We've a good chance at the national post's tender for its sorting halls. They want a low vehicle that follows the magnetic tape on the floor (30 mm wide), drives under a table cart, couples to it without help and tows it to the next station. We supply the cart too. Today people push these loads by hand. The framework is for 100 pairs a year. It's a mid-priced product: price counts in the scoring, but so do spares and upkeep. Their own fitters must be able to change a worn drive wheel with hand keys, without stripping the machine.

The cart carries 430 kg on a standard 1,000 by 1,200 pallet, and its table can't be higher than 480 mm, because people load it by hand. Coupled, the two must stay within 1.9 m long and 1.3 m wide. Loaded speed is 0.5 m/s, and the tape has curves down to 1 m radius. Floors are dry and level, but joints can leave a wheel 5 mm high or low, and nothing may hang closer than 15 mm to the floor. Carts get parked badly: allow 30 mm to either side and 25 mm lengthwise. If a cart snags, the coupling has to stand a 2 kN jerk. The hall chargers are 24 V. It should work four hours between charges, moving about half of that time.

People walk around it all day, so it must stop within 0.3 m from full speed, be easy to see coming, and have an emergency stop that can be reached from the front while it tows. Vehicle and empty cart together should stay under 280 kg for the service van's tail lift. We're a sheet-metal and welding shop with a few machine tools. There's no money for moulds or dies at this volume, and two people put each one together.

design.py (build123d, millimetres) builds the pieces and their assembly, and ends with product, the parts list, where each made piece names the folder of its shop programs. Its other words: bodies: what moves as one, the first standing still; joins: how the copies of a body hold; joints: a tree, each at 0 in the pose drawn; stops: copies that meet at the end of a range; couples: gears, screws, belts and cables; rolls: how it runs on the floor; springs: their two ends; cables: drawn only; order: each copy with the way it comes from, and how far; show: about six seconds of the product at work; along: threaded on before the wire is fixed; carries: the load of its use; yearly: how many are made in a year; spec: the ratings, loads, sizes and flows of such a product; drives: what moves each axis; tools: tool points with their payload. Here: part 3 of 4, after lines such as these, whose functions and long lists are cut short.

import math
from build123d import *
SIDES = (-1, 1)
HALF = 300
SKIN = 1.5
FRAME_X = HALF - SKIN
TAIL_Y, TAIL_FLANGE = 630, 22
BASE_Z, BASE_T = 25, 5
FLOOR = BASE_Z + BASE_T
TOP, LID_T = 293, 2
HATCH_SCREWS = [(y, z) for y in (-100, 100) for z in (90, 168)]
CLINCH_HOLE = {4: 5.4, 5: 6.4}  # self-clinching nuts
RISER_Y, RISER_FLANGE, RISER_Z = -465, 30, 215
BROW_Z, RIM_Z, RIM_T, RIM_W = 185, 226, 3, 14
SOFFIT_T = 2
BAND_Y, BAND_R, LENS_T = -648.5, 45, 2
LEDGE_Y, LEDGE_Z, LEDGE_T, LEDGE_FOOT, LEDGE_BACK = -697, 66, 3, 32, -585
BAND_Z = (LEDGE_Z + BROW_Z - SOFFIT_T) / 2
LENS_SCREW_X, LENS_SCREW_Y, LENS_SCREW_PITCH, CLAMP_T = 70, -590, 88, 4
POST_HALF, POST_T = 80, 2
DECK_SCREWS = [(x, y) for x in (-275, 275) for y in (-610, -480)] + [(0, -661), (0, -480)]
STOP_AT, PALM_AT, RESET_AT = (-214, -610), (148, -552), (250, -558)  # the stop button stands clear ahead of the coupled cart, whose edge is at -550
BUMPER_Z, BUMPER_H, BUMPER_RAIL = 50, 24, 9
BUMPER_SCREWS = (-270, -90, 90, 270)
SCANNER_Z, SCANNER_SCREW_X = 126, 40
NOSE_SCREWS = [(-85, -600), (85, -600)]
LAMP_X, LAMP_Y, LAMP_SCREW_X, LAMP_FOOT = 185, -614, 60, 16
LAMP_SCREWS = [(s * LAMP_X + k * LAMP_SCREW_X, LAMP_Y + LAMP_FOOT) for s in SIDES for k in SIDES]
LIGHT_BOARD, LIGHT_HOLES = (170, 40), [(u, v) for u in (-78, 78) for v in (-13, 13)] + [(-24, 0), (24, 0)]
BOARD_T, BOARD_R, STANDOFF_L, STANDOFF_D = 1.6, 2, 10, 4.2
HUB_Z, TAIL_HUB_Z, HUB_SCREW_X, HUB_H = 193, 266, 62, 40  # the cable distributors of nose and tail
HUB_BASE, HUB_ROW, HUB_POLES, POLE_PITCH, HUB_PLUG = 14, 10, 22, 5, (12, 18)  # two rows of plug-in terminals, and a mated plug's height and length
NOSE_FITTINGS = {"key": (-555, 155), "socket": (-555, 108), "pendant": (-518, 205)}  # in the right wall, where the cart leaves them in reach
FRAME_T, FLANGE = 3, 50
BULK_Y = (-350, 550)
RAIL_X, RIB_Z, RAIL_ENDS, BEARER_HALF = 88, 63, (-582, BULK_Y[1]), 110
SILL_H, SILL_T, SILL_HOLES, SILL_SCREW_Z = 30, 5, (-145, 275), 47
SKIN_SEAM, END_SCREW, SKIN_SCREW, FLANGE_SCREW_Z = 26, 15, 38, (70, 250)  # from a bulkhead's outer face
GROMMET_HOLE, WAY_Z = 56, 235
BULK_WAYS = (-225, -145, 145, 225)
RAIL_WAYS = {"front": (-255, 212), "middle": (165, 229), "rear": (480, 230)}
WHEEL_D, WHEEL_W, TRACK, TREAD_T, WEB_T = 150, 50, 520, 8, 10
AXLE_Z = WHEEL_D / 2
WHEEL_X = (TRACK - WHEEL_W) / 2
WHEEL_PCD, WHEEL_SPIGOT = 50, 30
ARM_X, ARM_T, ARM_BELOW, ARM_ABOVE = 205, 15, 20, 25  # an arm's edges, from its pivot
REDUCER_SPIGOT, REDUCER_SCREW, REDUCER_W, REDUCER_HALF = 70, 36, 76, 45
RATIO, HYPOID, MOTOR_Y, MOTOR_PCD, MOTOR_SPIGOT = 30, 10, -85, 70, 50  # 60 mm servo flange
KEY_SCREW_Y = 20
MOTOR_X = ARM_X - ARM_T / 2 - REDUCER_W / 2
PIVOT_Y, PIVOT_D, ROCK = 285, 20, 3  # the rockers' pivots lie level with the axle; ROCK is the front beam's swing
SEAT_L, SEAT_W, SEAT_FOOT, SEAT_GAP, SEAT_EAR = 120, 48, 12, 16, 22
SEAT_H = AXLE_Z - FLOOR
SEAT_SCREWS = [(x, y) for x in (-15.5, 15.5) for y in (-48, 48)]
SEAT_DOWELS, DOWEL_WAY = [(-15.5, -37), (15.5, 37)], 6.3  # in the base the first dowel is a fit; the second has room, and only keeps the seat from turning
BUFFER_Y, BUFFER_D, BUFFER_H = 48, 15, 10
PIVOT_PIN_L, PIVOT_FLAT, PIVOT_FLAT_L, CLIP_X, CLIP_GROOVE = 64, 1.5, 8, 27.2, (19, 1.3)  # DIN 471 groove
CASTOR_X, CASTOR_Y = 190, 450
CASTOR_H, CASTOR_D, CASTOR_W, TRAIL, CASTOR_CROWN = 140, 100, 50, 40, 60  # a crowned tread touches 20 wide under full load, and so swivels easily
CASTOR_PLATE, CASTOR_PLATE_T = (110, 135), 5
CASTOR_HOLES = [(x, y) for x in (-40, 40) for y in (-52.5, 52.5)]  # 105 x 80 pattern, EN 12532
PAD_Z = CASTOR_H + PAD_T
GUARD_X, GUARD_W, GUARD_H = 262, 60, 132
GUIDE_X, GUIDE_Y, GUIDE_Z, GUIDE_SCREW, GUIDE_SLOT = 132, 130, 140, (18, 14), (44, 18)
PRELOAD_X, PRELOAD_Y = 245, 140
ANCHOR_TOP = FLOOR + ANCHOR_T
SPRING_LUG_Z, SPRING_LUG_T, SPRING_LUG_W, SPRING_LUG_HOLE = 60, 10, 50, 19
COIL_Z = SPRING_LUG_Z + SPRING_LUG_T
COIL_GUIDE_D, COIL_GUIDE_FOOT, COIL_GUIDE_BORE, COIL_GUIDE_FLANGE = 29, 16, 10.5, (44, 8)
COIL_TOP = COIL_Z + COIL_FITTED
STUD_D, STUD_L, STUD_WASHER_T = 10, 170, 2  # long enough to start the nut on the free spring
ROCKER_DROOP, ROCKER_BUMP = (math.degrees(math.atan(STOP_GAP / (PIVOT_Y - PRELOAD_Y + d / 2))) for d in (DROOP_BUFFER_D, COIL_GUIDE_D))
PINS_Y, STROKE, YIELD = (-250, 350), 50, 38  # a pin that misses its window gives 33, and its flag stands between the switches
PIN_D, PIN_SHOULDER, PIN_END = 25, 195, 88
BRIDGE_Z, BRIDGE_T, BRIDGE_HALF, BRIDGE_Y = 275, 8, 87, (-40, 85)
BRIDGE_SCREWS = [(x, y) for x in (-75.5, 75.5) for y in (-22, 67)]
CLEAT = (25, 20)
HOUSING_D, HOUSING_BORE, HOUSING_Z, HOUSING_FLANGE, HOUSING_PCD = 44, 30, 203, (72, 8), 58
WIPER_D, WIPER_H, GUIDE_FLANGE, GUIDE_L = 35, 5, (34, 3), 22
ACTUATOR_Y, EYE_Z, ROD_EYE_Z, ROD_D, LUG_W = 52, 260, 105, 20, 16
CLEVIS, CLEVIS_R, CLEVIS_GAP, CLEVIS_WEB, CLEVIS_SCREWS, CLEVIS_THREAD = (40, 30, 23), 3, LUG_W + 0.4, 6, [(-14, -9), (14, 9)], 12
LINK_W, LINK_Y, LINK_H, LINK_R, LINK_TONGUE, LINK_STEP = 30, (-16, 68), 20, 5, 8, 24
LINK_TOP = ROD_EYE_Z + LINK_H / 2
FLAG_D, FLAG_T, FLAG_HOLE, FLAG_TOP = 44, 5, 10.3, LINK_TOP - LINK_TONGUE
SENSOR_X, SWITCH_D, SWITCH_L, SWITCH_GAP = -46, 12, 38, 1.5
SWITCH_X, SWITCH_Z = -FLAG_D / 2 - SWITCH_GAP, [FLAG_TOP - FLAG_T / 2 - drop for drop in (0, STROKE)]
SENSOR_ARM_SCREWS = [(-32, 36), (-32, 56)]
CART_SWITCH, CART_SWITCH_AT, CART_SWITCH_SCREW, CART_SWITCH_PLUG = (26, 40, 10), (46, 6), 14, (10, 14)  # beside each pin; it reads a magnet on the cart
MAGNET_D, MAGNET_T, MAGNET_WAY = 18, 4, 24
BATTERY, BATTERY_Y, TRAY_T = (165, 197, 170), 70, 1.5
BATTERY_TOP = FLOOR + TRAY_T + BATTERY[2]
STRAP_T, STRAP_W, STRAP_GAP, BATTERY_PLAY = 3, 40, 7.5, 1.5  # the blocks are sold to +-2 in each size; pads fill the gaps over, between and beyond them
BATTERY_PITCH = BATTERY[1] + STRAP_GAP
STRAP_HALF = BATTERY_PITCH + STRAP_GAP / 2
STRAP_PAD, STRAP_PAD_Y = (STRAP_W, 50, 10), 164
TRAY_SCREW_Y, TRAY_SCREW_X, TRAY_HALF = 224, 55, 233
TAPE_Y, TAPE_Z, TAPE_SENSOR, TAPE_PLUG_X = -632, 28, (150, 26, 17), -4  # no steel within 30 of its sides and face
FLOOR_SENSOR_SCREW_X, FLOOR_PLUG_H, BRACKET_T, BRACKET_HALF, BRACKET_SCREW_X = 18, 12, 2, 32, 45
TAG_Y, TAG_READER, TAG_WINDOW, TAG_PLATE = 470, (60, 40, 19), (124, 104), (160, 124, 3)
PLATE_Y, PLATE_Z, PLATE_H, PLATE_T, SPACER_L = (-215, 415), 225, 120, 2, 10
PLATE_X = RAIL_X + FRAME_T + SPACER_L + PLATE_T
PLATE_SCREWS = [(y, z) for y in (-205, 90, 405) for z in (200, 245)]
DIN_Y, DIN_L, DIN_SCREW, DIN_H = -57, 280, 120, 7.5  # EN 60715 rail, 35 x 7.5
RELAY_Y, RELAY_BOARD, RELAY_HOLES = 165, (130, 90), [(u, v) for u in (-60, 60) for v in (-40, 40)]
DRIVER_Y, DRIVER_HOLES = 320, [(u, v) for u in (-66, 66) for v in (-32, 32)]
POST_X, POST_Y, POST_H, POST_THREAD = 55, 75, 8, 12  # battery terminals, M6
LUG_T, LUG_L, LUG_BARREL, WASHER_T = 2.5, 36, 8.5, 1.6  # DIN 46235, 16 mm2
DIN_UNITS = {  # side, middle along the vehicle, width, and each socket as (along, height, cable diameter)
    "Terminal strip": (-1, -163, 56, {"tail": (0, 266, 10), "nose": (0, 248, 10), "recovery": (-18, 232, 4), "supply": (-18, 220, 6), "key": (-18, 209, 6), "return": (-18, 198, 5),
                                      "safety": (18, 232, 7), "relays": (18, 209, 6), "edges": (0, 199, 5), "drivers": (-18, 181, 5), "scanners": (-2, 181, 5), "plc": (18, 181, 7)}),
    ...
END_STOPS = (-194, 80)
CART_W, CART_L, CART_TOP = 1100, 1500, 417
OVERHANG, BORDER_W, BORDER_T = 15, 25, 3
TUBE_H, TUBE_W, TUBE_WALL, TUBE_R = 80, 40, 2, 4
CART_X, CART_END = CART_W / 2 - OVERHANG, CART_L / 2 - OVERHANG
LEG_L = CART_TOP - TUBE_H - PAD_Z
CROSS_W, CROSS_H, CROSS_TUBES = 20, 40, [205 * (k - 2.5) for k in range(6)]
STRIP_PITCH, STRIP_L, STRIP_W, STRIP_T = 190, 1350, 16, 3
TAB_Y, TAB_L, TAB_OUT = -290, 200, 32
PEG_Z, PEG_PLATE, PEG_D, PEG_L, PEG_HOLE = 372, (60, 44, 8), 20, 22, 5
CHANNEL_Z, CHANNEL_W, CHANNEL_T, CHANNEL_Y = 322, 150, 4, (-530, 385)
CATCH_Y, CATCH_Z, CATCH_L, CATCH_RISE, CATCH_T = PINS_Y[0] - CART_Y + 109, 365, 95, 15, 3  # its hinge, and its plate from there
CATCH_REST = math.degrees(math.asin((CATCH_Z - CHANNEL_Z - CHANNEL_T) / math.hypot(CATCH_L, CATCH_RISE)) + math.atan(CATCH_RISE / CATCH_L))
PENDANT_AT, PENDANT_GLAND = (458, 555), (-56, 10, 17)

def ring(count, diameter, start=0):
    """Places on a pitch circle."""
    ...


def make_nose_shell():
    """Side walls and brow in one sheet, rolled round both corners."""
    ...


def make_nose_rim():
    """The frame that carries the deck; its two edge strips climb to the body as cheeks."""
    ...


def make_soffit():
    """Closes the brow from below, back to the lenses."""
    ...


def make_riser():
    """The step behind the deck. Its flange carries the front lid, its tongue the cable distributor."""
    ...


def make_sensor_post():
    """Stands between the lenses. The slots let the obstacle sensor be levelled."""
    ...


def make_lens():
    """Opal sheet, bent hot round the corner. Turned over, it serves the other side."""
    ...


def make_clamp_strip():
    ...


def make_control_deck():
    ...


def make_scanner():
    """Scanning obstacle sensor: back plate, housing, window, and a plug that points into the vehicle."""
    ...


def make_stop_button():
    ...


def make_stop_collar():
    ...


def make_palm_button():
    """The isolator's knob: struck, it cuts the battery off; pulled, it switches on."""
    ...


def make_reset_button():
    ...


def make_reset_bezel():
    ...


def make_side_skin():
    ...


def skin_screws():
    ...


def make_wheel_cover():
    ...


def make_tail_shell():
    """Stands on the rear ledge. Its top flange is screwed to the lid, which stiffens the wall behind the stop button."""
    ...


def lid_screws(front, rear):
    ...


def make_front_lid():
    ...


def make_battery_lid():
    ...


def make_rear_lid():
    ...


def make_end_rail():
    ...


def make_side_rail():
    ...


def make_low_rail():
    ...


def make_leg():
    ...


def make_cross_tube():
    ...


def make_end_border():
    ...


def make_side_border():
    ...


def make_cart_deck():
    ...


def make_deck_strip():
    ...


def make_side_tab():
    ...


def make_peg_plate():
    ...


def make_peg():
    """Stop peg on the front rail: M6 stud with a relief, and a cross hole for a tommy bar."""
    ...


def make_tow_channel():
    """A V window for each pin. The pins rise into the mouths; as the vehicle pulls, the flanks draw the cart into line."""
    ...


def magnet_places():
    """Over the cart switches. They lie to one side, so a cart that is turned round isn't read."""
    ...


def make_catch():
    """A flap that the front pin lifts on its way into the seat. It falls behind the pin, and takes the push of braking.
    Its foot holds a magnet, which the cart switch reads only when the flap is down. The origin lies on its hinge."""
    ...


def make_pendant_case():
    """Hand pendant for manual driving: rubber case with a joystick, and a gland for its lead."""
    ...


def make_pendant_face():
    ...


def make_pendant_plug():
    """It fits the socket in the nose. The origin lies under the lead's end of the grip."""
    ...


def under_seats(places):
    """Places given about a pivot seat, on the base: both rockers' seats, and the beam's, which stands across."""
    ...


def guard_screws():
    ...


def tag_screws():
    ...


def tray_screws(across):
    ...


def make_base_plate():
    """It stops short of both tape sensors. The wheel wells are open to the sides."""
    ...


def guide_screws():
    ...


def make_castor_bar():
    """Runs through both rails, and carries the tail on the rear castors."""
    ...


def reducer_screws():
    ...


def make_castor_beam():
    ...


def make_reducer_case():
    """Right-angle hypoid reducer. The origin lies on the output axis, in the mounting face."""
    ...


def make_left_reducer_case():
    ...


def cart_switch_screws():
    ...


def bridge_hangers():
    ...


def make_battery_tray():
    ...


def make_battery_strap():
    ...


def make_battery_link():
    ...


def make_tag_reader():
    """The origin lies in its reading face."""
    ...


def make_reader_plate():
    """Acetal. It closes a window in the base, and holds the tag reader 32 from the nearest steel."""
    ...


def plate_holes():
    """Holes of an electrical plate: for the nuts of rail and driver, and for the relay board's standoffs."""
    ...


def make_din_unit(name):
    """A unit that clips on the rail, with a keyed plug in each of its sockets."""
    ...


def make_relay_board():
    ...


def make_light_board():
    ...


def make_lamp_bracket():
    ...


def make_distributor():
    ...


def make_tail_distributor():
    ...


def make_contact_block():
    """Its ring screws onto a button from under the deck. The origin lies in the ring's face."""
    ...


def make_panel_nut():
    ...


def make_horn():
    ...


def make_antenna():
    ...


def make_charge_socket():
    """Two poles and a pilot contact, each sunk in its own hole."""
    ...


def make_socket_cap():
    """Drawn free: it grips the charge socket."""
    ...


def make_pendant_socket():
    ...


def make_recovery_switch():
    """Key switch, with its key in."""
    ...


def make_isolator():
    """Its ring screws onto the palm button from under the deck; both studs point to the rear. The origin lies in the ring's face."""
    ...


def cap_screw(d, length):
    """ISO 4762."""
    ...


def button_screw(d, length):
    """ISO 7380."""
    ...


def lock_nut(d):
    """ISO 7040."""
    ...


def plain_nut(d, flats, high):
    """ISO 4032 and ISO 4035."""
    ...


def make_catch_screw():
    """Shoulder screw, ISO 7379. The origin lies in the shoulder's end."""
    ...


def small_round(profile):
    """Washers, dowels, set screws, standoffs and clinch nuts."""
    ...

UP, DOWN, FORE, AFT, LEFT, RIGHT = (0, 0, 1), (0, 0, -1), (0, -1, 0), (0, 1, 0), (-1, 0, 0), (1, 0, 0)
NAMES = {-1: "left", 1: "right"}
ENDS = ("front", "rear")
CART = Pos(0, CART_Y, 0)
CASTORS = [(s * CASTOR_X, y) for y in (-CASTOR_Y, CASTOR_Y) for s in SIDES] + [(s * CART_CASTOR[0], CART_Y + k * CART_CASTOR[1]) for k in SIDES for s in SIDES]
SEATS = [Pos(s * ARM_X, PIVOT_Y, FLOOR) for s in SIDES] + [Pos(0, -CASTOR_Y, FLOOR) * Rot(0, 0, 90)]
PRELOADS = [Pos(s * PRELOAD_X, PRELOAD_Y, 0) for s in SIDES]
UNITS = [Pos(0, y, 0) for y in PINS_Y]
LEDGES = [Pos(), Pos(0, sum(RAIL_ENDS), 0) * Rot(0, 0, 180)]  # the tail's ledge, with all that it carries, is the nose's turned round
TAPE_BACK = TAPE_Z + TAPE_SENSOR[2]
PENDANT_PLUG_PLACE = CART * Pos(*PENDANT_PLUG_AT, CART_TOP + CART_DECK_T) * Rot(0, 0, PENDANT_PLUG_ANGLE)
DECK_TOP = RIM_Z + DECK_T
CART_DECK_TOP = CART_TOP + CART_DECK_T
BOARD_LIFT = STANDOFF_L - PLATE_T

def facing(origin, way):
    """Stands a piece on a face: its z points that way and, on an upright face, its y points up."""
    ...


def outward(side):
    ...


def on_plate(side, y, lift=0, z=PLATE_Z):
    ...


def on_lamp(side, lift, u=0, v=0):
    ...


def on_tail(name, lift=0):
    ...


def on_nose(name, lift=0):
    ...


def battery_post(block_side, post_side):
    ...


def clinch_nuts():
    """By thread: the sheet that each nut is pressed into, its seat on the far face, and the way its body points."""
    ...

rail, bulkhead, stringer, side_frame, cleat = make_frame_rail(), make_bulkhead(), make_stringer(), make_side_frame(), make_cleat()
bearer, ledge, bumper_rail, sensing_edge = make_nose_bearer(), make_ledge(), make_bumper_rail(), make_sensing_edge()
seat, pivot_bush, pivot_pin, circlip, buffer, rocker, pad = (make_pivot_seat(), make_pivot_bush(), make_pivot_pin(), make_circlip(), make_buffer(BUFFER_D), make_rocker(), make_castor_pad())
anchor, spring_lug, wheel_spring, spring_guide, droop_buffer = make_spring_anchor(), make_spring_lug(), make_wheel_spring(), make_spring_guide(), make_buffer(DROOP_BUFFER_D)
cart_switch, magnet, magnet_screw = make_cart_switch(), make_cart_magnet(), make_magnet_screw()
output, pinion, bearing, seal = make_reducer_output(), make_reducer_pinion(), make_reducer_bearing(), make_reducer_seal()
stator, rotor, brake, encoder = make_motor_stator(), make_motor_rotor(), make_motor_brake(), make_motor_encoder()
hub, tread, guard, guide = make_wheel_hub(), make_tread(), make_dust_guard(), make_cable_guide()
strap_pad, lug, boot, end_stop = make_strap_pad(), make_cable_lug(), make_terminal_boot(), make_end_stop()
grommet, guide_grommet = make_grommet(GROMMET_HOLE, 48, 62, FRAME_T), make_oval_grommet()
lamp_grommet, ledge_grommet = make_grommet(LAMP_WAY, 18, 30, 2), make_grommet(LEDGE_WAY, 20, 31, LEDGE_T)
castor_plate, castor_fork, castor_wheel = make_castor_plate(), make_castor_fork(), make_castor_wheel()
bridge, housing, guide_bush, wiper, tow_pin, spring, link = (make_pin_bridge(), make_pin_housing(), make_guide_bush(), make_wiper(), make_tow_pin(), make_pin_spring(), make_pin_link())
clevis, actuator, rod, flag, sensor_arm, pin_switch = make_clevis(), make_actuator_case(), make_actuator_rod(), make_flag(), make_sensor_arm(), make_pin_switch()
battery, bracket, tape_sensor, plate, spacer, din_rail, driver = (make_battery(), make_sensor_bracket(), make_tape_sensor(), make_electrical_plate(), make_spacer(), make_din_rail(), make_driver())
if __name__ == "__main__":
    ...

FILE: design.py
    lens, clamp_strip, lamp_bracket, light_board, scanner = make_lens(), make_clamp_strip(), make_lamp_bracket(), make_light_board(), make_scanner()
    contacts, panel_nut, skin, wheel_cover = make_contact_block(), make_panel_nut(), make_side_skin(), make_wheel_cover()
    end_rail, side_rail, low_rail, leg, cross_tube = make_end_rail(), make_side_rail(), make_low_rail(), make_leg(), make_cross_tube()
    end_border, side_border, strip, catch_screw = make_end_border(), make_side_border(), make_deck_strip(), make_catch_screw()
    stop_collar, stop_button = make_stop_collar(), make_stop_button()
    m3x6, m4x6, m4x8, m5x8, m5x10, m8x16 = [button_screw(*size) for size in ((3, 6), (4, 6), (4, 8), (5, 8), (5, 10), (8, 16))]
    cap = {size: cap_screw(*size) for size in ((4, 8), (4, 16), (4, 20), (5, 16), (6, 12), (6, 16), (6, 20), (6, 40), (6, 50), (8, 14), (8, 20), (8, 25))}
    nut_6, nut_10, nut_8, nut_12 = lock_nut(6), lock_nut(10), plain_nut(8, 13, 6.8), plain_nut(SWITCH_D, 18, 6)
    washer = small_round([(6.4, 0), (12, 0), (12, WASHER_T), (6.4, WASHER_T)])
    stud = small_round([(0, -STUD_L), (STUD_D - 1.2, -STUD_L), (STUD_D, 0.6 - STUD_L), (STUD_D, 0), (0, 0)])
    stud_washer = small_round([(10.5, 0), (20, 0), (20, STUD_WASHER_T), (10.5, STUD_WASHER_T)])
    dowel = small_round([(0, 0), (4.8, 0), (6, 0.6), (6, 11.4), (4.8, 12), (0, 12)])
    set_screw = small_round([(0, -12), (4.8, -12), (6, -11.4), (6, 0), (3, 0), (3, -3), (0, -3)])
    key_screw = small_round([(0, -5), (3.1, -5), (4, -4.5), (4, 0), (2, 0), (2, -2), (0, -2)])
    standoff = small_round([(3, 0), (STANDOFF_D, 0), (STANDOFF_D, STANDOFF_L), (3, STANDOFF_L)])
    clinch = {d: small_round([(d, -0.9), (CLINCH_HOLE[d], -0.9), (CLINCH_HOLE[d], 0), (body, 0), (body, 2), (d, 2)]) for d, body in ((4, 7.9), (5, 8.7))}

    mounts = [Pos(s * (ARM_X - ARM_T / 2), 0, AXLE_Z) for s in SIDES]
    axles = [mount * outward(s) for mount, s in zip(mounts, SIDES)]
    motors = [Pos(s * MOTOR_X, MOTOR_Y, AXLE_Z + HYPOID) for s in SIDES]
    wheels = [facing((s * WHEEL_X, 0, AXLE_Z), (s, 0, 0)) for s in SIDES]
    seat_faces = [place * facing((s * SEAT_W / 2, 0, SEAT_H), (s, 0, 0)) for place in SEATS for s in SIDES]
    bumpers = [place * facing((0, LEDGE_Y, BUMPER_Z), FORE) for place in LEDGES]
    hubs = [facing((0, RISER_Y, HUB_Z), FORE), facing((0, BULK_Y[1], TAIL_HUB_Z), AFT)]
    stop_places = [Pos(*STOP_AT, DECK_TOP), on_tail("stop")]
    posts = [Pos(*battery_post(s, k), BATTERY_TOP) * Rot(0, 0, 90 - 90 * toward) for s, k, toward in ((-1, -1, 1), (-1, 1, 1), (1, -1, -1), (1, 1, -1))]
    scanners = [facing((0, BAND_Y - POST_T, SCANNER_Z), FORE), facing((0, TAIL_Y, SCANNER_Z), AFT)]
    stations = [place * Pos(0, TAPE_Y, TAPE_BACK) for place in LEDGES]
    magnets = [CART * facing((*at, z), DOWN) for at, z in zip(magnet_places(), (CHANNEL_Z + CHANNEL_T - MAGNET_T, CHANNEL_Z - MAGNET_T))]
    end_pads = [((0, BATTERY_Y + y, BATTERY_TOP - STRAP_PAD[1]), way) for y, way in ((STRAP_GAP - STRAP_HALF, FORE), (STRAP_HALF - STRAP_GAP, AFT), (-STRAP_GAP / 2, AFT))]
    rail_screws, driver_screws, board_posts = plate_holes()

    assembly = Compound(children=[
        Pos(0, 0, BASE_Z) * make_base_plate(),  # Base plate-1
        *[Pos(x, 0, 0) * rail for x in (-RAIL_X - FRAME_T, RAIL_X)],  # Frame rail
        *[Pos(0, y, 0) * Rot(0, 0, a) * bulkhead for y, a in zip(BULK_Y, (0, 180))],  # Bulkhead
        *[Pos(s * FRAME_X, 0, TOP) * Rot(0, a, 0) * stringer for s, a in zip(SIDES, (90, 180))],  # Stringer
        *[Pos(s * (FRAME_X - SILL_T / 2), 0, 0) * side_frame for s in SIDES],  # Side frame
        *[Pos(0, PRELOAD_Y, FLOOR) * outward(s) * anchor for s in SIDES],  # Spring anchor
        Pos(0, CASTOR_Y, PAD_Z) * make_castor_bar(),  # Castor bar-1
        *[unit * Pos(s * (RAIL_X - CLEAT[0] / 2), 0, BRIDGE_Z) * cleat for unit in UNITS for s in SIDES],  # Cleat
        *[place * bearer for place in LEDGES],  # Nose bearer
        *[facing((x, y, WAY_Z), way) * grommet for y, way, ways in zip(BULK_Y, (AFT, FORE), (BULK_WAYS, BULK_WAYS[:2])) for x in ways],  # Bulkhead grommet
        *[facing((s * RAIL_X, *at), (s, 0, 0)) * grommet for s, at in ((-1, RAIL_WAYS["front"]), (-1, RAIL_WAYS["rear"]), (1, RAIL_WAYS["middle"]), (1, RAIL_WAYS["rear"]))],  # Rail grommet

        *[place * seat for place in SEATS],  # Pivot seat
        *[face * pivot_bush for face in seat_faces],  # Pivot bush
        *[place * Pos(0, s * BUFFER_Y, SEAT_FOOT) * buffer for place in SEATS[2:] for s in SIDES],  # Buffer
        *[Pos(x, y, BASE_Z + 0.5) * dowel for x, y in under_seats(SEAT_DOWELS)],  # Seat dowel

        *[facing((*at, BASE_Z), DOWN) * m8x16 for at in under_seats(SEAT_SCREWS)],  # Seat screw
        *[place * Pos(0, 0, SEAT_H) * pivot_pin for place in SEATS],  # Pivot pin
        *[face * Pos(0, 0, CLIP_X + 0.05 - SEAT_W / 2) * circlip for face in seat_faces],  # Circlip
        *[place * Pos(0, 0, SEAT_H + PIVOT_D / 2 - PIVOT_FLAT + 12) * set_screw for place in SEATS],  # Set screw
        *[Pos(s * ARM_X, 0, 0) * rocker for s in SIDES],  # Rocker
        *[place * Pos(0, 0, SPRING_LUG_Z) * outward(s) * spring_lug for place, s in zip(PRELOADS, SIDES)],  # Spring lug
        *[Pos(s * ARM_X, PRELOAD_Y, ANCHOR_TOP) * droop_buffer for s in SIDES],  # Droop buffer
        *[place * Pos(0, 0, FLOOR + 0.5 + STUD_L) * stud for place in PRELOADS],  # Spring stud
        *[place * Pos(0, 0, COIL_Z) * wheel_spring for place in PRELOADS],  # Wheel spring
        *[place * Pos(0, 0, COIL_TOP) * spring_guide for place in PRELOADS],  # Spring guide
        *[place * Pos(0, 0, COIL_TOP + COIL_GUIDE_FLANGE[1]) * stud_washer for place in PRELOADS],  # Spring washer
        *[place * Pos(0, 0, COIL_TOP + COIL_GUIDE_FLANGE[1] + STUD_WASHER_T) * nut_10 for place in PRELOADS],  # Spring nut
        Pos(0, -CASTOR_Y, 0) * make_castor_beam(),  # Castor beam-1
        *[Pos(x, y, CASTOR_H) * pad for x, y in CASTORS[:4]],  # Castor pad
        *[Pos(x, y, 0) * castor_plate for x, y in CASTORS],  # Castor plate
        *[Pos(x, y, 0) * castor_fork for x, y in CASTORS],  # Castor fork
        *[Pos(x, y + TRAIL, CASTOR_D / 2) * castor_wheel for x, y in CASTORS],  # Castor wheel
        *[facing((x + u, y + v, CASTOR_H - CASTOR_PLATE_T), DOWN) * cap[8, 14] for x, y in CASTORS for u, v in CASTOR_HOLES],  # Castor screw

        mounts[0] * make_left_reducer_case(),  # Left reducer case-1
        mounts[1] * make_reducer_case(),  # Right reducer case-1
        *[axle * output for axle in axles],  # Reducer output
        *[axle * Pos(x, 0, 0) * bearing for axle in axles for x in (-73, -12)],  # Reducer bearing
        *[axle * Pos(6, 0, 0) * seal for axle in axles],  # Reducer seal
        *[motor * pinion for motor in motors],  # Reducer pinion
        *[facing((s * (ARM_X + ARM_T / 2), y, z), (s, 0, 0)) * cap[8, 25] for s in SIDES for y, z in reducer_screws()],  # Reducer screw
        *[motor * stator for motor in motors],  # Motor stator
        *[motor * rotor for motor in motors],  # Motor rotor
        *[motor * Pos(0, KEY_SCREW_Y, 14) * key_screw for motor in motors],  # Key screw
        *[motor * brake for motor in motors],  # Motor brake
        *[motor * encoder for motor in motors],  # Motor encoder
        *[motor * facing((x, -8, z), FORE) * cap[5, 16] for motor in motors for x, z in ring(4, MOTOR_PCD, 45)],  # Motor screw
        *[wheel * hub for wheel in wheels],  # Wheel hub
        *[wheel * tread for wheel in wheels],  # Tread
        *[wheel * Pos(u, v, WEB_T) * cap[6, 20] for wheel in wheels for u, v in ring(6, WHEEL_PCD)],  # Wheel screw
        *[Pos(s * GUARD_X, 0, FLOOR) * guard for s in SIDES],  # Dust guard
        *[Pos(x, y, FLOOR + 1) * m5x8 for x, y in guard_screws()],  # Guard screw
        *[Pos(s * (RAIL_X + FRAME_T), GUIDE_Y, GUIDE_Z) * Rot(0, 90 - 90 * s, 0) * guide for s in SIDES],  # Cable guide
        *[facing((s * GUIDE_X, GUIDE_Y, GUIDE_Z), AFT) * guide_grommet for s in SIDES],  # Guide grommet
        *[facing((s * (RAIL_X + FRAME_T + 2), y, z), (s, 0, 0)) * m5x8 for s in SIDES for y, z in guide_screws()],  # Guide screw

        *[unit * Pos(0, 0, BRIDGE_Z) * bridge for unit in UNITS],  # Pin bridge
        *[unit * Pos(x, y, BRIDGE_Z + BRIDGE_T) * cap[8, 20] for unit in UNITS for x, y in BRIDGE_SCREWS],  # Bridge screw
        *[unit * housing for unit in UNITS],  # Pin housing
        *[unit * Pos(x, y, BRIDGE_Z + BRIDGE_T) * cap[6, 16] for unit in UNITS for x, y in ring(4, HOUSING_PCD, 45)],  # Housing screw
        *[unit * facing((0, 0, z), way) * guide_bush for unit in UNITS for z, way in ((TOP + LID_T - WIPER_H - GUIDE_FLANGE[1], UP), (HOUSING_Z, DOWN))],  # Guide bush
        *[unit * Pos(0, 0, TOP + LID_T - WIPER_H) * wiper for unit in UNITS],  # Wiper
        *[unit * tow_pin for unit in UNITS],  # Tow pin
        *[unit * Pos(0, 0, LINK_TOP) * spring for unit in UNITS],  # Pin spring
        *[unit * Pos(0, 0, ROD_EYE_Z) * link for unit in UNITS],  # Pin link
        *[unit * Pos(0, 0, FLAG_TOP - FLAG_T) * flag for unit in UNITS],  # Flag
        *[unit * facing((0, 0, FLAG_TOP - FLAG_T), DOWN) * nut_10 for unit in UNITS],  # Pin nut
        *[unit * Pos(0, ACTUATOR_Y, BRIDGE_Z) * clevis for unit in UNITS],  # Clevis
        *[unit * Pos(x, y, BRIDGE_Z + BRIDGE_T) * cap[5, 16] for unit in UNITS for x, y in bridge_hangers()[:2]],  # Clevis screw
        *[unit * Pos(0, ACTUATOR_Y, 0) * actuator for unit in UNITS],  # Actuator case
        *[unit * Pos(0, ACTUATOR_Y, 0) * rod for unit in UNITS],  # Actuator rod
        *[unit * facing((CLEVIS[0] / 2, ACTUATOR_Y, EYE_Z), RIGHT) * cap[6, 50] for unit in UNITS],  # Lug bolt
        *[unit * facing((-CLEVIS[0] / 2, ACTUATOR_Y, EYE_Z), LEFT) * nut_6 for unit in UNITS],  # Lug nut
        *[unit * facing((LINK_W / 2, ACTUATOR_Y, ROD_EYE_Z), RIGHT) * cap[6, 40] for unit in UNITS],  # Rod bolt
        *[unit * facing((-LINK_W / 2, ACTUATOR_Y, ROD_EYE_Z), LEFT) * nut_6 for unit in UNITS],  # Rod nut
        *[unit * sensor_arm for unit in UNITS],  # Sensor arm
        *[unit * Pos(x, y, BRIDGE_Z + BRIDGE_T) * cap[5, 16] for unit in UNITS for x, y in SENSOR_ARM_SCREWS],  # Arm screw
        *[unit * facing((SWITCH_X, 0, z), RIGHT) * pin_switch for unit in UNITS for z in SWITCH_Z],  # Pin switch
        *[unit * facing((x, 0, z), way) * nut_12 for unit in UNITS for x, way in ((SENSOR_X, RIGHT), (SENSOR_X - FRAME_T, LEFT)) for z in SWITCH_Z],  # Switch nut
        *[unit * Pos(*CART_SWITCH_AT, BRIDGE_Z + BRIDGE_T) * cart_switch for unit in UNITS],  # Cart switch
        *[unit * facing((*at, BRIDGE_Z), DOWN) * cap[4, 16] for unit in UNITS for at in cart_switch_screws()],  # Cart switch screw

        Pos(0, BATTERY_Y, FLOOR) * make_battery_tray(),  # Battery tray-1
        *[Pos(x, y, FLOOR + TRAY_T) * m5x8 for x, y in tray_screws((-TRAY_SCREW_X, TRAY_SCREW_X))],  # Tray screw
        *[Pos(0, BATTERY_Y + s * BATTERY_PITCH / 2, FLOOR + TRAY_T) * battery for s in SIDES],  # Battery
        Pos(0, BATTERY_Y, FLOOR + TRAY_T) * make_battery_strap(),  # Battery strap-1
        *[Pos(0, BATTERY_Y + s * STRAP_PAD_Y, BATTERY_TOP) * strap_pad for s in SIDES],  # Strap pad
        *[facing(at, way) * strap_pad for at, way in end_pads],  # Strap pad
        *[post * Pos(0, 0, POST_H) * lug for post in posts[::3]],  # Cable lug
        Pos(POST_X, BATTERY_Y, BATTERY_TOP + POST_H) * make_battery_link(),  # Battery link-1
        *[post * Pos(0, 0, POST_H + LUG_T) * washer for post in posts],  # Terminal washer
        *[post * Pos(0, 0, POST_H + LUG_T + WASHER_T) * cap[6, 12] for post in posts],  # Terminal screw
        *[post * boot for post in posts],  # Terminal boot
        *[Pos(x, y, FLOOR + TRAY_T + STRAP_T) * m5x10 for x, y in tray_screws((0,))],  # Strap screw
        *[station * bracket for station in stations],  # Sensor bracket
        *[place * Pos(s * BRACKET_SCREW_X, TAPE_Y, LEDGE_Z) * m4x8 for place in LEDGES for s in SIDES],  # Bracket screw
        *[station * tape_sensor for station in stations],  # Tape sensor
        *[station * Pos(s * FLOOR_SENSOR_SCREW_X, 0, BRACKET_T) * m4x8 for station in stations for s in SIDES],  # Floor sensor screw
        Pos(0, TAG_Y, FLOOR) * make_reader_plate(),  # Reader plate-1
        *[Pos(x, y, FLOOR + TAG_PLATE[2]) * m5x8 for x, y in tag_screws()],  # Reader plate screw
        Pos(0, TAG_Y, FLOOR + TAG_PLATE[2]) * make_tag_reader(),  # Tag reader-1
        *[facing((s * FLOOR_SENSOR_SCREW_X, TAG_Y, FLOOR), DOWN) * m4x8 for s in SIDES],  # Floor sensor screw

        *[on_plate(s, y, -PLATE_T - SPACER_L, z) * spacer for s in SIDES for y, z in PLATE_SCREWS],  # Spacer
        *[Pos(x, 0, 0) * plate for x in (-PLATE_X, PLATE_X - PLATE_T)],  # Electrical plate
        *[on_plate(s, y, 0, z) * m5x8 for s in SIDES for y, z in PLATE_SCREWS],  # Plate screw
        *[on_plate(s, DIN_Y) * din_rail for s in SIDES],  # DIN rail
        *[on_plate(s, y, 1, z) * m4x6 for s in SIDES for y, z in rail_screws],  # Rail screw
        on_plate(*DIN_UNITS["Terminal strip"][:2]) * make_din_unit("Terminal strip"),  # Terminal strip-1
        on_plate(*DIN_UNITS["Edge evaluator"][:2]) * make_din_unit("Edge evaluator"),  # Edge evaluator-1
        on_plate(*DIN_UNITS["Safety relay"][:2]) * make_din_unit("Safety relay"),  # Safety relay-1
        on_plate(*DIN_UNITS["PLC"][:2]) * make_din_unit("PLC"),  # PLC-1
        on_plate(*DIN_UNITS["Radio"][:2]) * make_din_unit("Radio"),  # Radio-1
        on_plate(*DIN_UNITS["Converter"][:2]) * make_din_unit("Converter"),  # Converter-1
        on_plate(*DIN_UNITS["Control fuse"][:2]) * make_din_unit("Control fuse"),  # Control fuse-1
        on_plate(*DIN_UNITS["Contactor"][:2]) * make_din_unit("Contactor"),  # Contactor-1
        on_plate(*DIN_UNITS["Drive fuses"][:2]) * make_din_unit("Drive fuses"),  # Drive fuses-1
        on_plate(*DIN_UNITS["Minus block"][:2]) * make_din_unit("Minus block"),  # Minus block-1
        on_plate(*DIN_UNITS["Plus block"][:2]) * make_din_unit("Plus block"),  # Plus block-1
        on_plate(*DIN_UNITS["Main fuse"][:2]) * make_din_unit("Main fuse"),  # Main fuse-1
        on_plate(*DIN_UNITS["Charge fuse"][:2]) * make_din_unit("Charge fuse"),  # Charge fuse-1
        *[on_plate(s, y) * end_stop for s in SIDES for y in END_STOPS],  # End stop
        *[on_plate(s, DRIVER_Y) * driver for s in SIDES],  # Servo driver
        *[on_plate(s, y, 3, z) * cap[4, 8] for s in SIDES for y, z in driver_screws],  # Driver screw
        *[on_plate(-1, y, -PLATE_T, z) * standoff for y, z in board_posts],  # Relay standoff
        on_plate(-1, RELAY_Y, BOARD_LIFT) * make_relay_board(),  # Relay board-1
        *[on_plate(-1, y, BOARD_LIFT + BOARD_T, z) * m3x6 for y, z in board_posts],  # Relay board screw

        Pos() * make_nose_shell(),  # Nose shell-1
        Pos() * make_nose_rim(),  # Nose rim-1
        Pos(0, 0, BROW_Z - SOFFIT_T) * make_soffit(),  # Soffit-1
        Pos() * make_riser(),  # Riser-1
        *[place * ledge for place in LEDGES],  # Ledge
        *[place * Pos(0, TAPE_Y, LEDGE_Z - LEDGE_T) * ledge_grommet for place in LEDGES],  # Ledge grommet
        Pos(0, BAND_Y, 0) * make_sensor_post(),  # Sensor post-1
        *[Pos(0, 0, BAND_Z) * Rot(0, 90 - 90 * s, 0) * lens for s in SIDES],  # Lens
        *[facing((s * LENS_SCREW_X, BAND_Y + LENS_T, BAND_Z), AFT) * clamp_strip for s in SIDES],  # Clamp strip
        *[facing((s * (FRAME_X - LENS_T), LENS_SCREW_Y, BAND_Z), (-s, 0, 0)) * clamp_strip for s in SIDES],  # Clamp strip
        *[facing((s * LENS_SCREW_X, BAND_Y - POST_T, BAND_Z + k * LENS_SCREW_PITCH / 2), FORE) * m4x8 for s in SIDES for k in SIDES],  # Lens screw
        *[facing((s * HALF, LENS_SCREW_Y, BAND_Z + k * LENS_SCREW_PITCH / 2), (s, 0, 0)) * m4x8 for s in SIDES for k in SIDES],  # Lens screw
        *[Pos(s * LAMP_X, LAMP_Y, LEDGE_Z) * lamp_bracket for s in SIDES],  # Lamp bracket
        *[on_lamp(s, -2) * lamp_grommet for s in SIDES],  # Lamp grommet
        *[Pos(x, y, LEDGE_Z + 2) * m4x8 for x, y in LAMP_SCREWS],  # Lamp screw
        *[on_lamp(s, -2, u, v) * standoff for s in SIDES for u, v in LIGHT_HOLES],  # Lamp standoff
        *[on_lamp(s, BOARD_LIFT) * light_board for s in SIDES],  # Light board
        *[on_lamp(s, BOARD_LIFT + BOARD_T, u, v) * m3x6 for s in SIDES for u, v in LIGHT_HOLES],  # Light board screw
        *[place * scanner for place in scanners],  # Obstacle sensor
        *[place * facing((s * SCANNER_SCREW_X, 0, -t), DOWN) * m4x8 for place, t in zip(scanners, (POST_T, SKIN)) for s in SIDES],  # Obstacle sensor screw
        *[bumper * bumper_rail for bumper in bumpers],  # Bumper rail
        *[bumper * Pos(x, 0, 2) * m4x8 for bumper in bumpers for x in BUMPER_SCREWS],  # Bumper screw
        *[bumper * sensing_edge for bumper in bumpers],  # Sensing edge
        hubs[0] * make_distributor(),  # Distributor-1
        hubs[1] * make_tail_distributor(),  # Tail distributor-1
        *[place * Pos(s * HUB_SCREW_X, 0, HUB_BASE) * cap[4, 20] for place in hubs for s in SIDES],  # Distributor screw
        *[place * Pos(x, y, LEDGE_Z) * m5x10 for place in LEDGES for x, y in NOSE_SCREWS],  # Ledge screw
        *[facing((s * HALF, y, z), (s, 0, 0)) * m5x8 for s in SIDES for y in (BULK_Y[0] + END_SCREW, BULK_Y[1] - END_SCREW) for z in FLANGE_SCREW_Z],  # Shell screw
        Pos(0, 0, RIM_Z) * make_control_deck(),  # Control deck-1
        *[Pos(x, y, DECK_TOP) * m4x8 for x, y in DECK_SCREWS],  # Deck screw
        *[place * stop_collar for place in stop_places],  # Stop collar
        *[place * stop_button for place in stop_places],  # Stop button
        Pos(*PALM_AT, DECK_TOP) * make_palm_button(),  # Palm button-1
        Pos(*RESET_AT, DECK_TOP) * make_reset_button(),  # Reset button-1
        Pos(*RESET_AT, DECK_TOP) * make_reset_bezel(),  # Reset bezel-1
        *[Pos(*at, RIM_Z) * contacts for at in (STOP_AT, RESET_AT)],  # Contact block
        on_tail("stop", -SKIN) * contacts,  # Contact block-3
        Pos(*PALM_AT, RIM_Z) * make_isolator(),  # Isolator-1
        on_nose("socket") * make_charge_socket(),  # Charge socket-1
        on_nose("socket") * make_socket_cap(),  # Socket cap-1
        on_nose("key") * make_recovery_switch(),  # Recovery switch-1
        on_nose("pendant") * make_pendant_socket(),  # Pendant socket-1
        *[on_nose(name, -SKIN - 5) * panel_nut for name in NOSE_FITTINGS],  # Panel nut

        Pos() * make_tail_shell(),  # Tail shell-1
        on_tail("horn") * make_horn(),  # Horn-1
        on_tail("antenna") * make_antenna(),  # Antenna-1
        *[on_tail(name, -SKIN - 5) * panel_nut for name in ("horn", "antenna")],  # Panel nut
        *[Pos(x, 0, 0) * skin for x in (-HALF, FRAME_X)],  # Side skin
        *[facing((s * HALF, y, z), (s, 0, 0)) * m5x8 for s in SIDES for y, z in skin_screws()],  # Skin screw
        *[facing(seat, way) * clinch[4] for _, seat, way in clinch_nuts()[4]],  # M4 clinch nut
        *[facing(seat, way) * clinch[5] for _, seat, way in clinch_nuts()[5]],  # M5 clinch nut
        *[Pos(x, 0, 0) * wheel_cover for x in (-HALF - SKIN, HALF)],  # Wheel cover
        *[facing((s * (HALF + SKIN), y, z), (s, 0, 0)) * m5x8 for s in SIDES for y, z in HATCH_SCREWS],  # Cover screw
        Pos(0, 0, TOP) * make_front_lid(),  # Front lid-1
        Pos(0, 0, TOP) * make_battery_lid(),  # Battery lid-1
        Pos(0, 0, TOP) * make_rear_lid(),  # Rear lid-1
        *[Pos(x, y, TOP + LID_T) * m5x8 for x, y in lid_screws(RISER_Y, TAIL_Y)],  # Lid screw

        *[CART * Rot(0, 0, a) * Pos(0, TUBE_W / 2 - CART_END, CART_TOP - TUBE_H / 2) * end_rail for a in (0, 180)],  # End rail
        *[CART * Rot(0, 0, 90 * s) * Pos(0, TUBE_W / 2 - CART_X, CART_TOP - TUBE_H / 2) * side_rail for s in SIDES],  # Side rail
        *[CART * Pos(0, y, CART_TOP - CROSS_H / 2) * cross_tube for y in CROSS_TUBES],  # Cross tube
        *[CART * Pos(s * (CART_X - TUBE_H / 2), k * (CART_END - TUBE_W / 2), PAD_Z + LEG_L / 2) * Rot(0, 0, 90 + 90 * k) * Rot(0, 90, 0) * leg for k in SIDES for s in SIDES],  # Leg
        *[CART * Rot(0, 0, 90 * s) * Pos(0, TUBE_W / 2 - CART_X, PAD_Z + TUBE_H / 2) * low_rail for s in SIDES],  # Low rail
        *[Pos(x, y, CASTOR_H) * pad for x, y in CASTORS[4:]],  # Cart foot
        *[CART * Rot(0, 0, a) * Pos(0, (BORDER_W - CART_L) / 2, CART_TOP) * end_border for a in (0, 180)],  # End border
        *[CART * Rot(0, 0, 90 * s) * Pos(0, (BORDER_W - CART_W) / 2, CART_TOP) * side_border for s in SIDES],  # Side border
        CART * Pos(-CART_X, TAB_Y, CASTOR_H) * make_side_tab(),  # Side tab-1
        CART * Pos(0, 0, CHANNEL_Z) * make_tow_channel(),  # Tow channel-1
        CART * Pos(0, CATCH_Y, CATCH_Z) * Rot(CATCH_REST, 0, 0) * make_catch(),  # Catch-1
        *[CART * facing((s * (CHANNEL_W / 2 - CHANNEL_T), CATCH_Y, CATCH_Z), (-s, 0, 0)) * catch_screw for s in SIDES],  # Catch screw
        *[CART * facing((s * CHANNEL_W / 2, CATCH_Y, CATCH_Z), (s, 0, 0)) * nut_8 for s in SIDES],  # Catch nut
        *[place * magnet for place in magnets],  # Cart magnet
        *[place * magnet_screw for place in magnets],  # Magnet screw
        CART * facing((0, -CART_END, PEG_Z), FORE) * make_peg_plate(),  # Peg plate-1
        CART * facing((0, -CART_END - PEG_PLATE[2], PEG_Z), FORE) * make_peg(),  # Peg-1
        CART * Pos(0, 0, CART_TOP) * make_cart_deck(),  # Cart deck-1
        *[CART * Pos(k * STRIP_PITCH, 0, CART_DECK_TOP) * strip for k in range(-2, 3)],  # Deck strip
        CART * Pos(*PENDANT_AT, CART_DECK_TOP) * make_pendant_case(),  # Pendant case-1
        CART * Pos(*PENDANT_AT, CART_DECK_TOP) * make_pendant_face(),  # Pendant face-1
        PENDANT_PLUG_PLACE * make_pendant_plug(),  # Pendant plug-1
    ])


# ---------------------------------------------------------------- product
def copies(name, count, group=0):
    """The names of one group of a piece's copies, where each group has that many."""
    return [f"{name}-{group * count + k + 1}" for k in range(count)]


def nth(number, *names):
    return [f"{name}-{number}" for name in names]


def made(name, material, finish, folder=None, **more):
    return {name: {"folder": folder or name.lower().replace(" ", "_"), "material": material, "finish": finish, **more}}


def bought(name, description, finish, material, grams, **more):
    return {name: {"bought": description, "finish": finish, "material": material, "grams": grams, **more}}


def thread(d, start, end, male=False):
    return {"male": male, "d": d, "pitch": {4: 0.7, 5: 0.8, 6: 1, 8: 1.25, 10: 1.5, 12: 1, 22: 1.5}[d], "from": list(start), "to": list(end)}


def reducer_threads(side):
    return ([thread(8, (0, y, z - AXLE_Z), (-16 * side, y, z - AXLE_Z)) for y, z in reducer_screws()]
            + [thread(5, (x - side * REDUCER_W / 2, MOTOR_Y, z + HYPOID), (x - side * REDUCER_W / 2, MOTOR_Y + 14, z + HYPOID)) for x, z in ring(4, MOTOR_PCD, 45)])


WHITE, BLACK, GREY, ZINC = "#eeeeea paint", "#1e2022 paint", "#70757a paint", "zinc steel"
S235, DC01, ALUMINIUM = "mild steel S235", "steel DC01", "aluminium 6061-T6"
REDUCER = "right-angle hypoid reducer 30:1, 90 frame, 100 N m peak, flange output on two 6205 bearings"
MOTOR = "brushless servo motor 24 V 400 W 3000 rpm, 60 flange, with 3 N m brake and 2500-line encoder"
ACTUATOR = "linear actuator 24 V 20 W, stroke 50, 200 N, 25 mm/s, self-locking, with end switches"
CASTOR = "swivel castor 100 x 50, polyurethane, crowned R60, 250 kg, offset 40, plate 135 x 110"
WHEEL = "flange drive wheel 150 x 50, polyurethane cast on steel, 400 kg, bore 30, six holes on 50"
PENDANT = "hand pendant with joystick, lead and plug"
RESET = "push button 22 mm, red, with steel bezel"
FLANGE_FACE = WHEEL_X - ARM_X + ARM_T / 2
BUTTON_NECK = [thread(22, (0, 0, 0), (0, 0, -14), True)]
FITTING_NECK = [thread(22, (0, 0, 0), (0, 0, -12), True)]
FLOOR_THREADS = {way: [thread(4, (s * FLOOR_SENSOR_SCREW_X, 0, 0), (s * FLOOR_SENSOR_SCREW_X, 0, 9 * way[2])) for s in SIDES] for way in (UP, DOWN)}
STANDARD_PARTS = {
    "ISO7380 M3x6": ["Relay board screw", "Light board screw"],
    "ISO7380 M4x6": ["Rail screw"],
    "ISO7380 M4x8": ["Floor sensor screw", "Bracket screw", "Lens screw", "Obstacle sensor screw", "Lamp screw", "Bumper screw", "Deck screw"],
    "ISO7380 M5x8": ["Guard screw", "Guide screw", "Reader plate screw", "Plate screw", "Shell screw", "Skin screw", "Cover screw", "Lid screw", "Tray screw"],
    "ISO7380 M5x10": ["Ledge screw", "Strap screw"], "ISO7380 M8x16": ["Seat screw"],
    "ISO4762 M4x8": ["Driver screw"], "ISO4762 M4x16": ["Cart switch screw"], "ISO10642 M4x8": ["Magnet screw"], "ISO4762 M4x20": ["Distributor screw"],
    "ISO4762 M5x16": ["Motor screw", "Clevis screw", "Arm screw"],
    "ISO4762 M6x12": ["Terminal screw"], "ISO4762 M6x16": ["Housing screw"], "ISO4762 M6x20": ["Wheel screw"], "ISO4762 M6x40": ["Rod bolt"], "ISO4762 M6x50": ["Lug bolt"],
    "ISO4762 M8x14": ["Castor screw"], "ISO4762 M8x20": ["Bridge screw"], "ISO4762 M8x25": ["Reducer screw"],
    "ISO7040 M6": ["Lug nut", "Rod nut"], "ISO7040 M10": ["Pin nut", "Spring nut"], "ISO4032 M8": ["Catch nut"], "ISO4035 M12x1": ["Switch nut"],
    "ISO7089 M6": ["Terminal washer"], "ISO4026 M6x12": ["Set screw"], "ISO4026 M4x5": ["Key screw"], "ISO2338 6x12": ["Seat dowel"],
    "ROD M10x170": ["Spring stud"], "ISO7089 M10": ["Spring washer"],
    "STANDOFF M3x10": ["Relay standoff", "Lamp standoff"], "CLINCH M4": ["M4 clinch nut"], "CLINCH M5": ["M5 clinch nut"],
}
pieces = {name: {"bought": size} for size, names in STANDARD_PARTS.items() for name in names}

for entry in [
    *[made(name, S235, GREY) for name in ("Base plate", "Frame rail", "Bulkhead", "Stringer", "Side frame", "Spring anchor", "Castor bar", "Cleat", "Nose bearer")],
    *[made(name, S235, "#2f4f7f paint") for name in ("Rocker", "Spring lug", "Castor beam", "Castor pad")],
    *[made(name, S235, ZINC) for name in ("Pivot seat", "Pin bridge", "Flag", "Clamp strip", "Catch")],
    *[made(name, DC01, ZINC) for name in ("Dust guard", "Cable guide", "Sensor arm", "Battery tray", "Battery strap")],
    *[made(name, DC01, WHITE) for name in ("Nose shell", "Nose rim", "Soffit", "Riser", "Ledge", "Sensor post", "Lamp bracket", "Tail shell", "Side skin", "Wheel cover")],
    *[made(name, DC01, BLACK) for name in ("Front lid", "Battery lid", "Rear lid")],
    made("Control deck", S235, BLACK),
    *[made(name, S235, WHITE) for name in ("End rail", "Side rail", "Cross tube", "Leg", "Low rail", "End border", "Side border", "Side tab", "Tow channel")],
    made("Cart foot", S235, WHITE, "castor_pad"),
    *[made(name, "phosphor bronze", "phosphor bronze") for name in ("Pivot bush", "Guide bush")],
    *[made(name, ALUMINIUM, "aluminium") for name in ("Pin link", "Clevis")],
    made("Pivot pin", "steel C45", "blackened steel"),
    made("Tow pin", "steel C45", "chrome"),
    *[made(name, "free-cutting steel 11SMnPb30", ZINC) for name in ("Pin housing", "Spring guide")],
    *[made(name, "spring steel", "blackened steel") for name in ("Pin spring", "Wheel spring")],
    made("Reader plate", "acetal (POM)", "black plastic"),
    made("Sensor bracket", "aluminium 5052-H32", "aluminium"),
    made("Electrical plate", "galvanised steel DX51D", ZINC),
    made("Strap pad", "foam", "black rubber"),
    made("Lens", "PC", "#bdffd8 plastic"),
    made("Bumper rail", "aluminium 6063-T6", "#3a403e paint"),
    made("Relay board", "FR4", "green plastic"),
    made("Light board", "FR4", "white plastic"),
    made("Cart deck", "stainless steel 304", "stainless steel"),
    made("Deck strip", "PVC", "#f4f4f0 plastic"),
    made("Peg", "stainless steel 303", "stainless steel", threads=[thread(6, (0, 0, -1.5), (0, 0, -7.5), True)]),
    made("Peg plate", S235, WHITE, threads=[thread(6, (0, 0, 0), (0, 0, PEG_PLATE[2]))]),
    bought("Left reducer case", REDUCER, "#a9adb2 paint", "aluminium", 2000, threads=reducer_threads(-1)),
    bought("Right reducer case", REDUCER, "#a9adb2 paint", "aluminium", 2000, threads=reducer_threads(1)),
    bought("Reducer output", REDUCER, "steel", "steel", 1120, threads=[thread(6, (FLANGE_FACE, y, z), (FLANGE_FACE - 14, y, z)) for y, z in ring(6, WHEEL_PCD)]),
    bought("Reducer pinion", REDUCER, "steel", "steel", 180, threads=[thread(4, (0, KEY_SCREW_Y, 15), (0, KEY_SCREW_Y, 9))]),
    bought("Reducer bearing", REDUCER, "chrome", "steel", 130),
    bought("Reducer seal", REDUCER, "black rubber", "rubber NBR", 12),
    bought("Motor stator", MOTOR, BLACK, "aluminium", 950),
    bought("Motor rotor", MOTOR, "steel", "steel", 450),
    bought("Motor brake", MOTOR, "#a9adb2 paint", "steel", 400),
    bought("Motor encoder", MOTOR, "#b02020 plastic", "PA6", 80),
    bought("Wheel hub", WHEEL, ZINC, "steel", 1800),
    bought("Tread", WHEEL, "#b5502c plastic", "TPU", 210),
    bought("Castor plate", CASTOR, ZINC, "steel", 650),
    bought("Castor fork", CASTOR, "blackened steel", "steel", 500),
    bought("Castor wheel", CASTOR, "#7c3a2c plastic", "TPU", 450),
    bought("Actuator case", ACTUATOR, "#a9adb2 paint", "aluminium", 750),
    bought("Actuator rod", ACTUATOR, "chrome", "aluminium", 90),
    bought("Circlip", "circlip DIN 471 20 x 1.2", "blackened steel", "spring steel", 1.3, flexible=True),
    bought("Catch screw", "shoulder screw ISO 7379 10 x 10, M8", "blackened steel", "steel", 21, threads=[thread(8, (0, 0, 0), (0, 0, -13), True)]),
    bought("Buffer", "rubber buffer 15 x 10 with M6 stud", "black rubber", "rubber NR", 6, threads=[thread(6, (0, 0, 0), (0, 0, -10), True)]),
    bought("Droop buffer", "rubber buffer 25 x 10 with M6 stud", "black rubber", "rubber NR", 13, threads=[thread(6, (0, 0, 0), (0, 0, -10), True)]),
    bought("Wiper", "rod wiper 25 x 35 x 5", "#2060b0 plastic", "rubber NBR", 4),
    *[bought(name, "rubber grommet, hole 56, bore 48", "black rubber", "rubber EPDM", 8) for name in ("Bulkhead grommet", "Rail grommet")],
    bought("Lamp grommet", "rubber grommet, hole 24, bore 18", "black rubber", "rubber EPDM", 2.5),
    bought("Ledge grommet", "rubber grommet, hole 26, bore 20", "black rubber", "rubber EPDM", 3),
    bought("Guide grommet", "oval rubber grommet, slot 44 x 18", "black rubber", "rubber EPDM", 3),
    bought("Pin switch", "inductive proximity switch M12, 24 V, range 4", "chrome", "brass", 20, threads=[thread(12, (0, 0, 0), (0, 0, 4 - SWITCH_L), True)]),
    bought("Cart switch", "magnetic proximity switch 24 V, flat, range 40, with M8 plug", "#d8a818 plastic", "PA6", 35,
           threads=[thread(4, (0, s * CART_SWITCH_SCREW, 0), (0, s * CART_SWITCH_SCREW, CART_SWITCH[2])) for s in SIDES]),
    bought("Cart magnet", "disc magnet 18 x 4, neodymium, countersunk for M4", "chrome", "steel", 7),
    bought("Battery", "sealed lead battery 12 V 45 Ah, 197 x 165 x 170, with handle and M6 terminals", "#33363a plastic", "ABS", 12500,
           threads=[thread(6, (POST_X, s * POST_Y, BATTERY[2] + POST_H), (POST_X, s * POST_Y, BATTERY[2] + POST_H - POST_THREAD)) for s in SIDES]),
    bought("Cable lug", "cable lug DIN 46235, 16 mm2, M6, sleeved", "copper", "copper", 12),
    bought("Battery link", "braided battery link 25 mm2, M6 eyes", "copper", "copper", 16),
    bought("Tape sensor", "magnetic guide sensor 24 V, 16 points", "#2060b0 plastic", "aluminium", 150, threads=FLOOR_THREADS[DOWN]),
    bought("Tag reader", "RFID tag reader 24 V, 125 kHz", "#d8a818 plastic", "ABS", 130, threads=FLOOR_THREADS[UP]),
    bought("Spacer", "hexagon spacer M5 x 10, male and female", "brass", "brass", 6, threads=[thread(5, (0, 0, 0), (0, 0, -6), True), thread(5, (0, 0, SPACER_L), (0, 0, SPACER_L - 8))]),
    bought("DIN rail", "top-hat rail EN 60715 35 x 7.5, 280 long", ZINC, "steel", 100),
    bought("Terminal strip", "terminal module 24 V with two D-sub HD 44 sockets, 48 plug-in ways of 10 A, four 2 A branch fuses and a 0 V bar", "#8d9196 plastic", "PA6", 320),
    bought("Edge evaluator", "safety edge evaluator 24 V 2 W, two 8k2 inputs, two safety contacts", "#e0c020 plastic", "PC", 150),
    bought("Safety relay", "configurable safety relay 24 V 3 W, eight two-channel inputs, three two-channel outputs 6 A with off-delay, manual and automatic reset", "#e0c020 plastic", "PC", 260),
    bought("PLC", "PLC 24 V 8 W, 24 inputs, 16 relay outputs, CAN, RS-485, Ethernet", "#4a5058 plastic", "PC", 520),
    bought("Radio", "Wi-Fi client 24 V 4 W", "#2c5a8c plastic", "aluminium", 240),
    bought("Converter", "isolated DC-DC converter 24 V to 24 V, 120 W", "aluminium", "aluminium", 480),
    bought("Control fuse", "triple blade-fuse holder with 10 A, 10 A and 4 A fuses", "#d8d8d4 plastic", "PA6", 140),
    bought("Contactor", "two-pole DC contactor 150 A, coil 24 V 6 W, with mirror contact", "#d8d8d4 plastic", "PA6", 650),
    bought("Drive fuses", "fused distributor 125 A, two branches with 32 A fuses and 76 A plugs", "#d8d8d4 plastic", "PA6", 200),
    bought("Minus block", "distribution block 125 A, blue", "#2050b0 plastic", "PA6", 130),
    bought("Plus block", "distribution block 125 A, red", "#b02820 plastic", "PA6", 130),
    bought("Main fuse", "fuse holder with 80 A fuse", "#d8d8d4 plastic", "PA6", 220),
    bought("Charge fuse", "fuse holder with 16 A fuse", "#d8d8d4 plastic", "PA6", 70),
    bought("End stop", "end stop for 35 mm top-hat rail", "#8d9196 plastic", "PA6", 8),
    bought("Terminal boot", "angled insulating boot for an M6 battery terminal", "black rubber", "rubber EPDM", 6),
    bought("Servo driver", "servo driver 24 V, 25 A rated, 60 A peak, CAN, with brake output, brake release input, reverse inhibit input and safe torque off", "#25282c paint", "aluminium", 600),
    bought("Obstacle sensor", "scanning obstacle sensor 24 V 5 W, two zones, switched fields", "#101614 plastic", "PC", 350, threads=[thread(4, (s * SCANNER_SCREW_X, 0, 0), (s * SCANNER_SCREW_X, 0, 10)) for s in SIDES]),
    bought("Sensing edge", "safety edge 24 x 17, 600 long, 8k2 terminated", "#3f4845 plastic", "rubber EPDM", 200),
    bought("Distributor", "interface module 24 V 2 A, 44 poles, D-sub HD 44 to plug-in terminals, with nine coded plugs", "#2c8c48 plastic", "PA6", 220),
    bought("Tail distributor", "interface module 24 V 2 A, 44 poles, D-sub HD 44 to plug-in terminals, with five coded plugs", "#2c8c48 plastic", "PA6", 200),
    bought("Stop button", "emergency stop button 22 mm, latching, turn to release", "#d23a1c plastic", "PA6", 35, threads=BUTTON_NECK),
    bought("Stop collar", "legend collar 60 mm for an emergency stop", "#f0dc28 plastic", "PC", 6),
    bought("Palm button", "latching palm button 22 mm, 60 mm head, red, for a battery disconnect", "#8e1c26 plastic", "PA6", 60, threads=BUTTON_NECK),
    bought("Reset button", RESET, "#9c2430 plastic", "PA6", 18, threads=BUTTON_NECK),
    bought("Reset bezel", RESET, "stainless steel", "stainless steel", 25),
    bought("Contact block", "two-pole contact block 24 V 3 A with locking ring", "black plastic", "PA6", 30, threads=[thread(22, (0, 0, 0), (0, 0, -14))]),
    bought("Horn", "panel horn 24 V 1 W, 22 mm", "black plastic", "ABS", 30, threads=FITTING_NECK),
    bought("Antenna", "panel antenna 2.4 GHz", "black plastic", "ABS", 50, threads=FITTING_NECK),
    bought("Charge socket", "touch-proof panel charge socket 24 V 16 A, two poles and a pilot contact", "black plastic", "PA6", 40, threads=FITTING_NECK),
    bought("Socket cap", "rubber cap for a 28 mm socket", "black rubber", "rubber EPDM", 5),
    bought("Pendant socket", "panel socket 24 V 2 A, eight poles, for the pendant", "chrome", "brass", 45, threads=FITTING_NECK),
    bought("Recovery switch", "key switch 22 mm, 24 V 6 A, three positions, the last with spring return", "chrome", "zinc", 70, threads=FITTING_NECK),
    bought("Isolator", "emergency battery disconnect 48 V 150 A, breaks under load, with locking ring and two shrouded M6 studs", "black plastic", "PA6", 380, threads=[thread(22, (0, 0, 0), (0, 0, -14))]),
    bought("Panel nut", "panel nut M22 x 1.5", "black plastic", "PA6", 4, threads=[thread(22, (0, 0, 0), (0, 0, 5))]),
    bought("Pendant case", PENDANT, "#16181a plastic", "ABS", 380, prop=True),
    bought("Pendant face", PENDANT, "#e8eae6 plastic", "ABS", 90, prop=True),
    bought("Pendant plug", PENDANT, "#16181a plastic", "PA6", 35, prop=True),
]:
    pieces |= entry

# ---- Bodies, joints and drives
bodies, joints, stops, couples, drives, springs = {"chassis": []}, [], [], [], [], []
REDUCER_CASES = ["Left reducer case-1", "Right reducer case-1"]


def joint(name, kind, on, moving, at, axis, **more):
    bodies[name] = moving
    joints.append({"name": name, "type": kind, "on": on, "moves": name, "at": list(at), "axis": list(axis), **more})


def castor_top(k):
    return [f"Castor plate-{k + 1}", *copies("Castor screw", 4, k)]


def pivot_parts(k):
    return [*nth(k + 1, "Pivot pin", "Set screw"), *copies("Circlip", 2, k)]


for k, s in enumerate(SIDES):
    arm, wheel, motor = (f"{NAMES[s]} {what}" for what in ("rocker", "wheel", "rotor"))
    joint(arm, "hinge", "chassis", [*nth(k + 1, "Rocker", "Spring lug", "Reducer seal", "Motor stator", "Motor brake", "Motor encoder"), REDUCER_CASES[k], *pivot_parts(k), *copies("Reducer bearing", 2, k),
                                    *copies("Reducer screw", 4, k), *copies("Motor screw", 4, k)], (s * ARM_X, PIVOT_Y, AXLE_Z), RIGHT, range=[-ROCKER_BUMP, ROCKER_DROOP])
    joint(wheel, "hinge", arm, [*nth(k + 1, "Reducer output", "Wheel hub", "Tread"), *copies("Wheel screw", 6, k)], (s * TRACK / 2, 0, AXLE_Z), RIGHT)
    joint(motor, "hinge", arm, nth(k + 1, "Motor rotor", "Reducer pinion", "Key screw"), (s * MOTOR_X, MOTOR_Y, AXLE_Z + HYPOID), (0, s, 0))
    stops += [{"joint": arm, "at": ROCKER_DROOP, "between": nth(k + 1, "Rocker", "Droop buffer")}, {"joint": arm, "at": -ROCKER_BUMP, "between": nth(k + 1, "Spring lug", "Spring guide")}]
    springs.append({"copy": f"Wheel spring-{k + 1}", "from": [arm, [s * PRELOAD_X, PRELOAD_Y, COIL_Z]], "to": ["chassis", [s * PRELOAD_X, PRELOAD_Y, COIL_TOP]]})
    couples.append({"follows": motor, "drive": wheel, "ratio": RATIO, "between": nth(k + 1, "Reducer pinion", "Reducer output"), "unit": True})
    drives.append({"joint": wheel, "by": nth(k + 1, "Motor stator", "Motor rotor"), "rated": 34, "peak": 100, "speed": 600, "brake": True})

joint("front beam", "hinge", "chassis", ["Castor beam-1", *copies("Castor pad", 2), *castor_top(0), *castor_top(1), *pivot_parts(2)], (0, -CASTOR_Y, AXLE_Z), AFT, range=[-ROCK, ROCK])
stops += [{"joint": "front beam", "at": at, "between": ["Castor beam-1", buffer]} for at, buffer in zip((ROCK, -ROCK), copies("Buffer", 2))]

for k, (end, y) in enumerate(zip(ENDS, PINS_Y)):
    lift, give = f"{end} lift", f"{end} pin"
    joint(lift, "slide", "chassis", nth(k + 1, "Actuator rod", "Pin link", "Rod bolt", "Rod nut"), (0, y + ACTUATOR_Y, ROD_EYE_Z), UP, range=[-STROKE, 0])
    joint(give, "slide", lift, nth(k + 1, "Tow pin", "Flag", "Pin nut"), (0, y, LINK_TOP), UP, range=[-YIELD, 0])
    stops += [{"joint": give, "at": 0, "between": nth(k + 1, "Flag", "Pin link")}, {"joint": give, "at": -YIELD, "between": nth(k + 1, "Tow pin", "Pin link")}]
    springs.append({"copy": f"Pin spring-{k + 1}", "from": [lift, [0, y, LINK_TOP]], "to": [give, [0, y, PIN_SHOULDER]]})
    drives.append({"joint": lift, "by": nth(k + 1, "Actuator case", "Actuator rod"), "rated": 200, "peak": 200, "speed": 25, "brake": True})  # its screw locks itself, in place of a brake
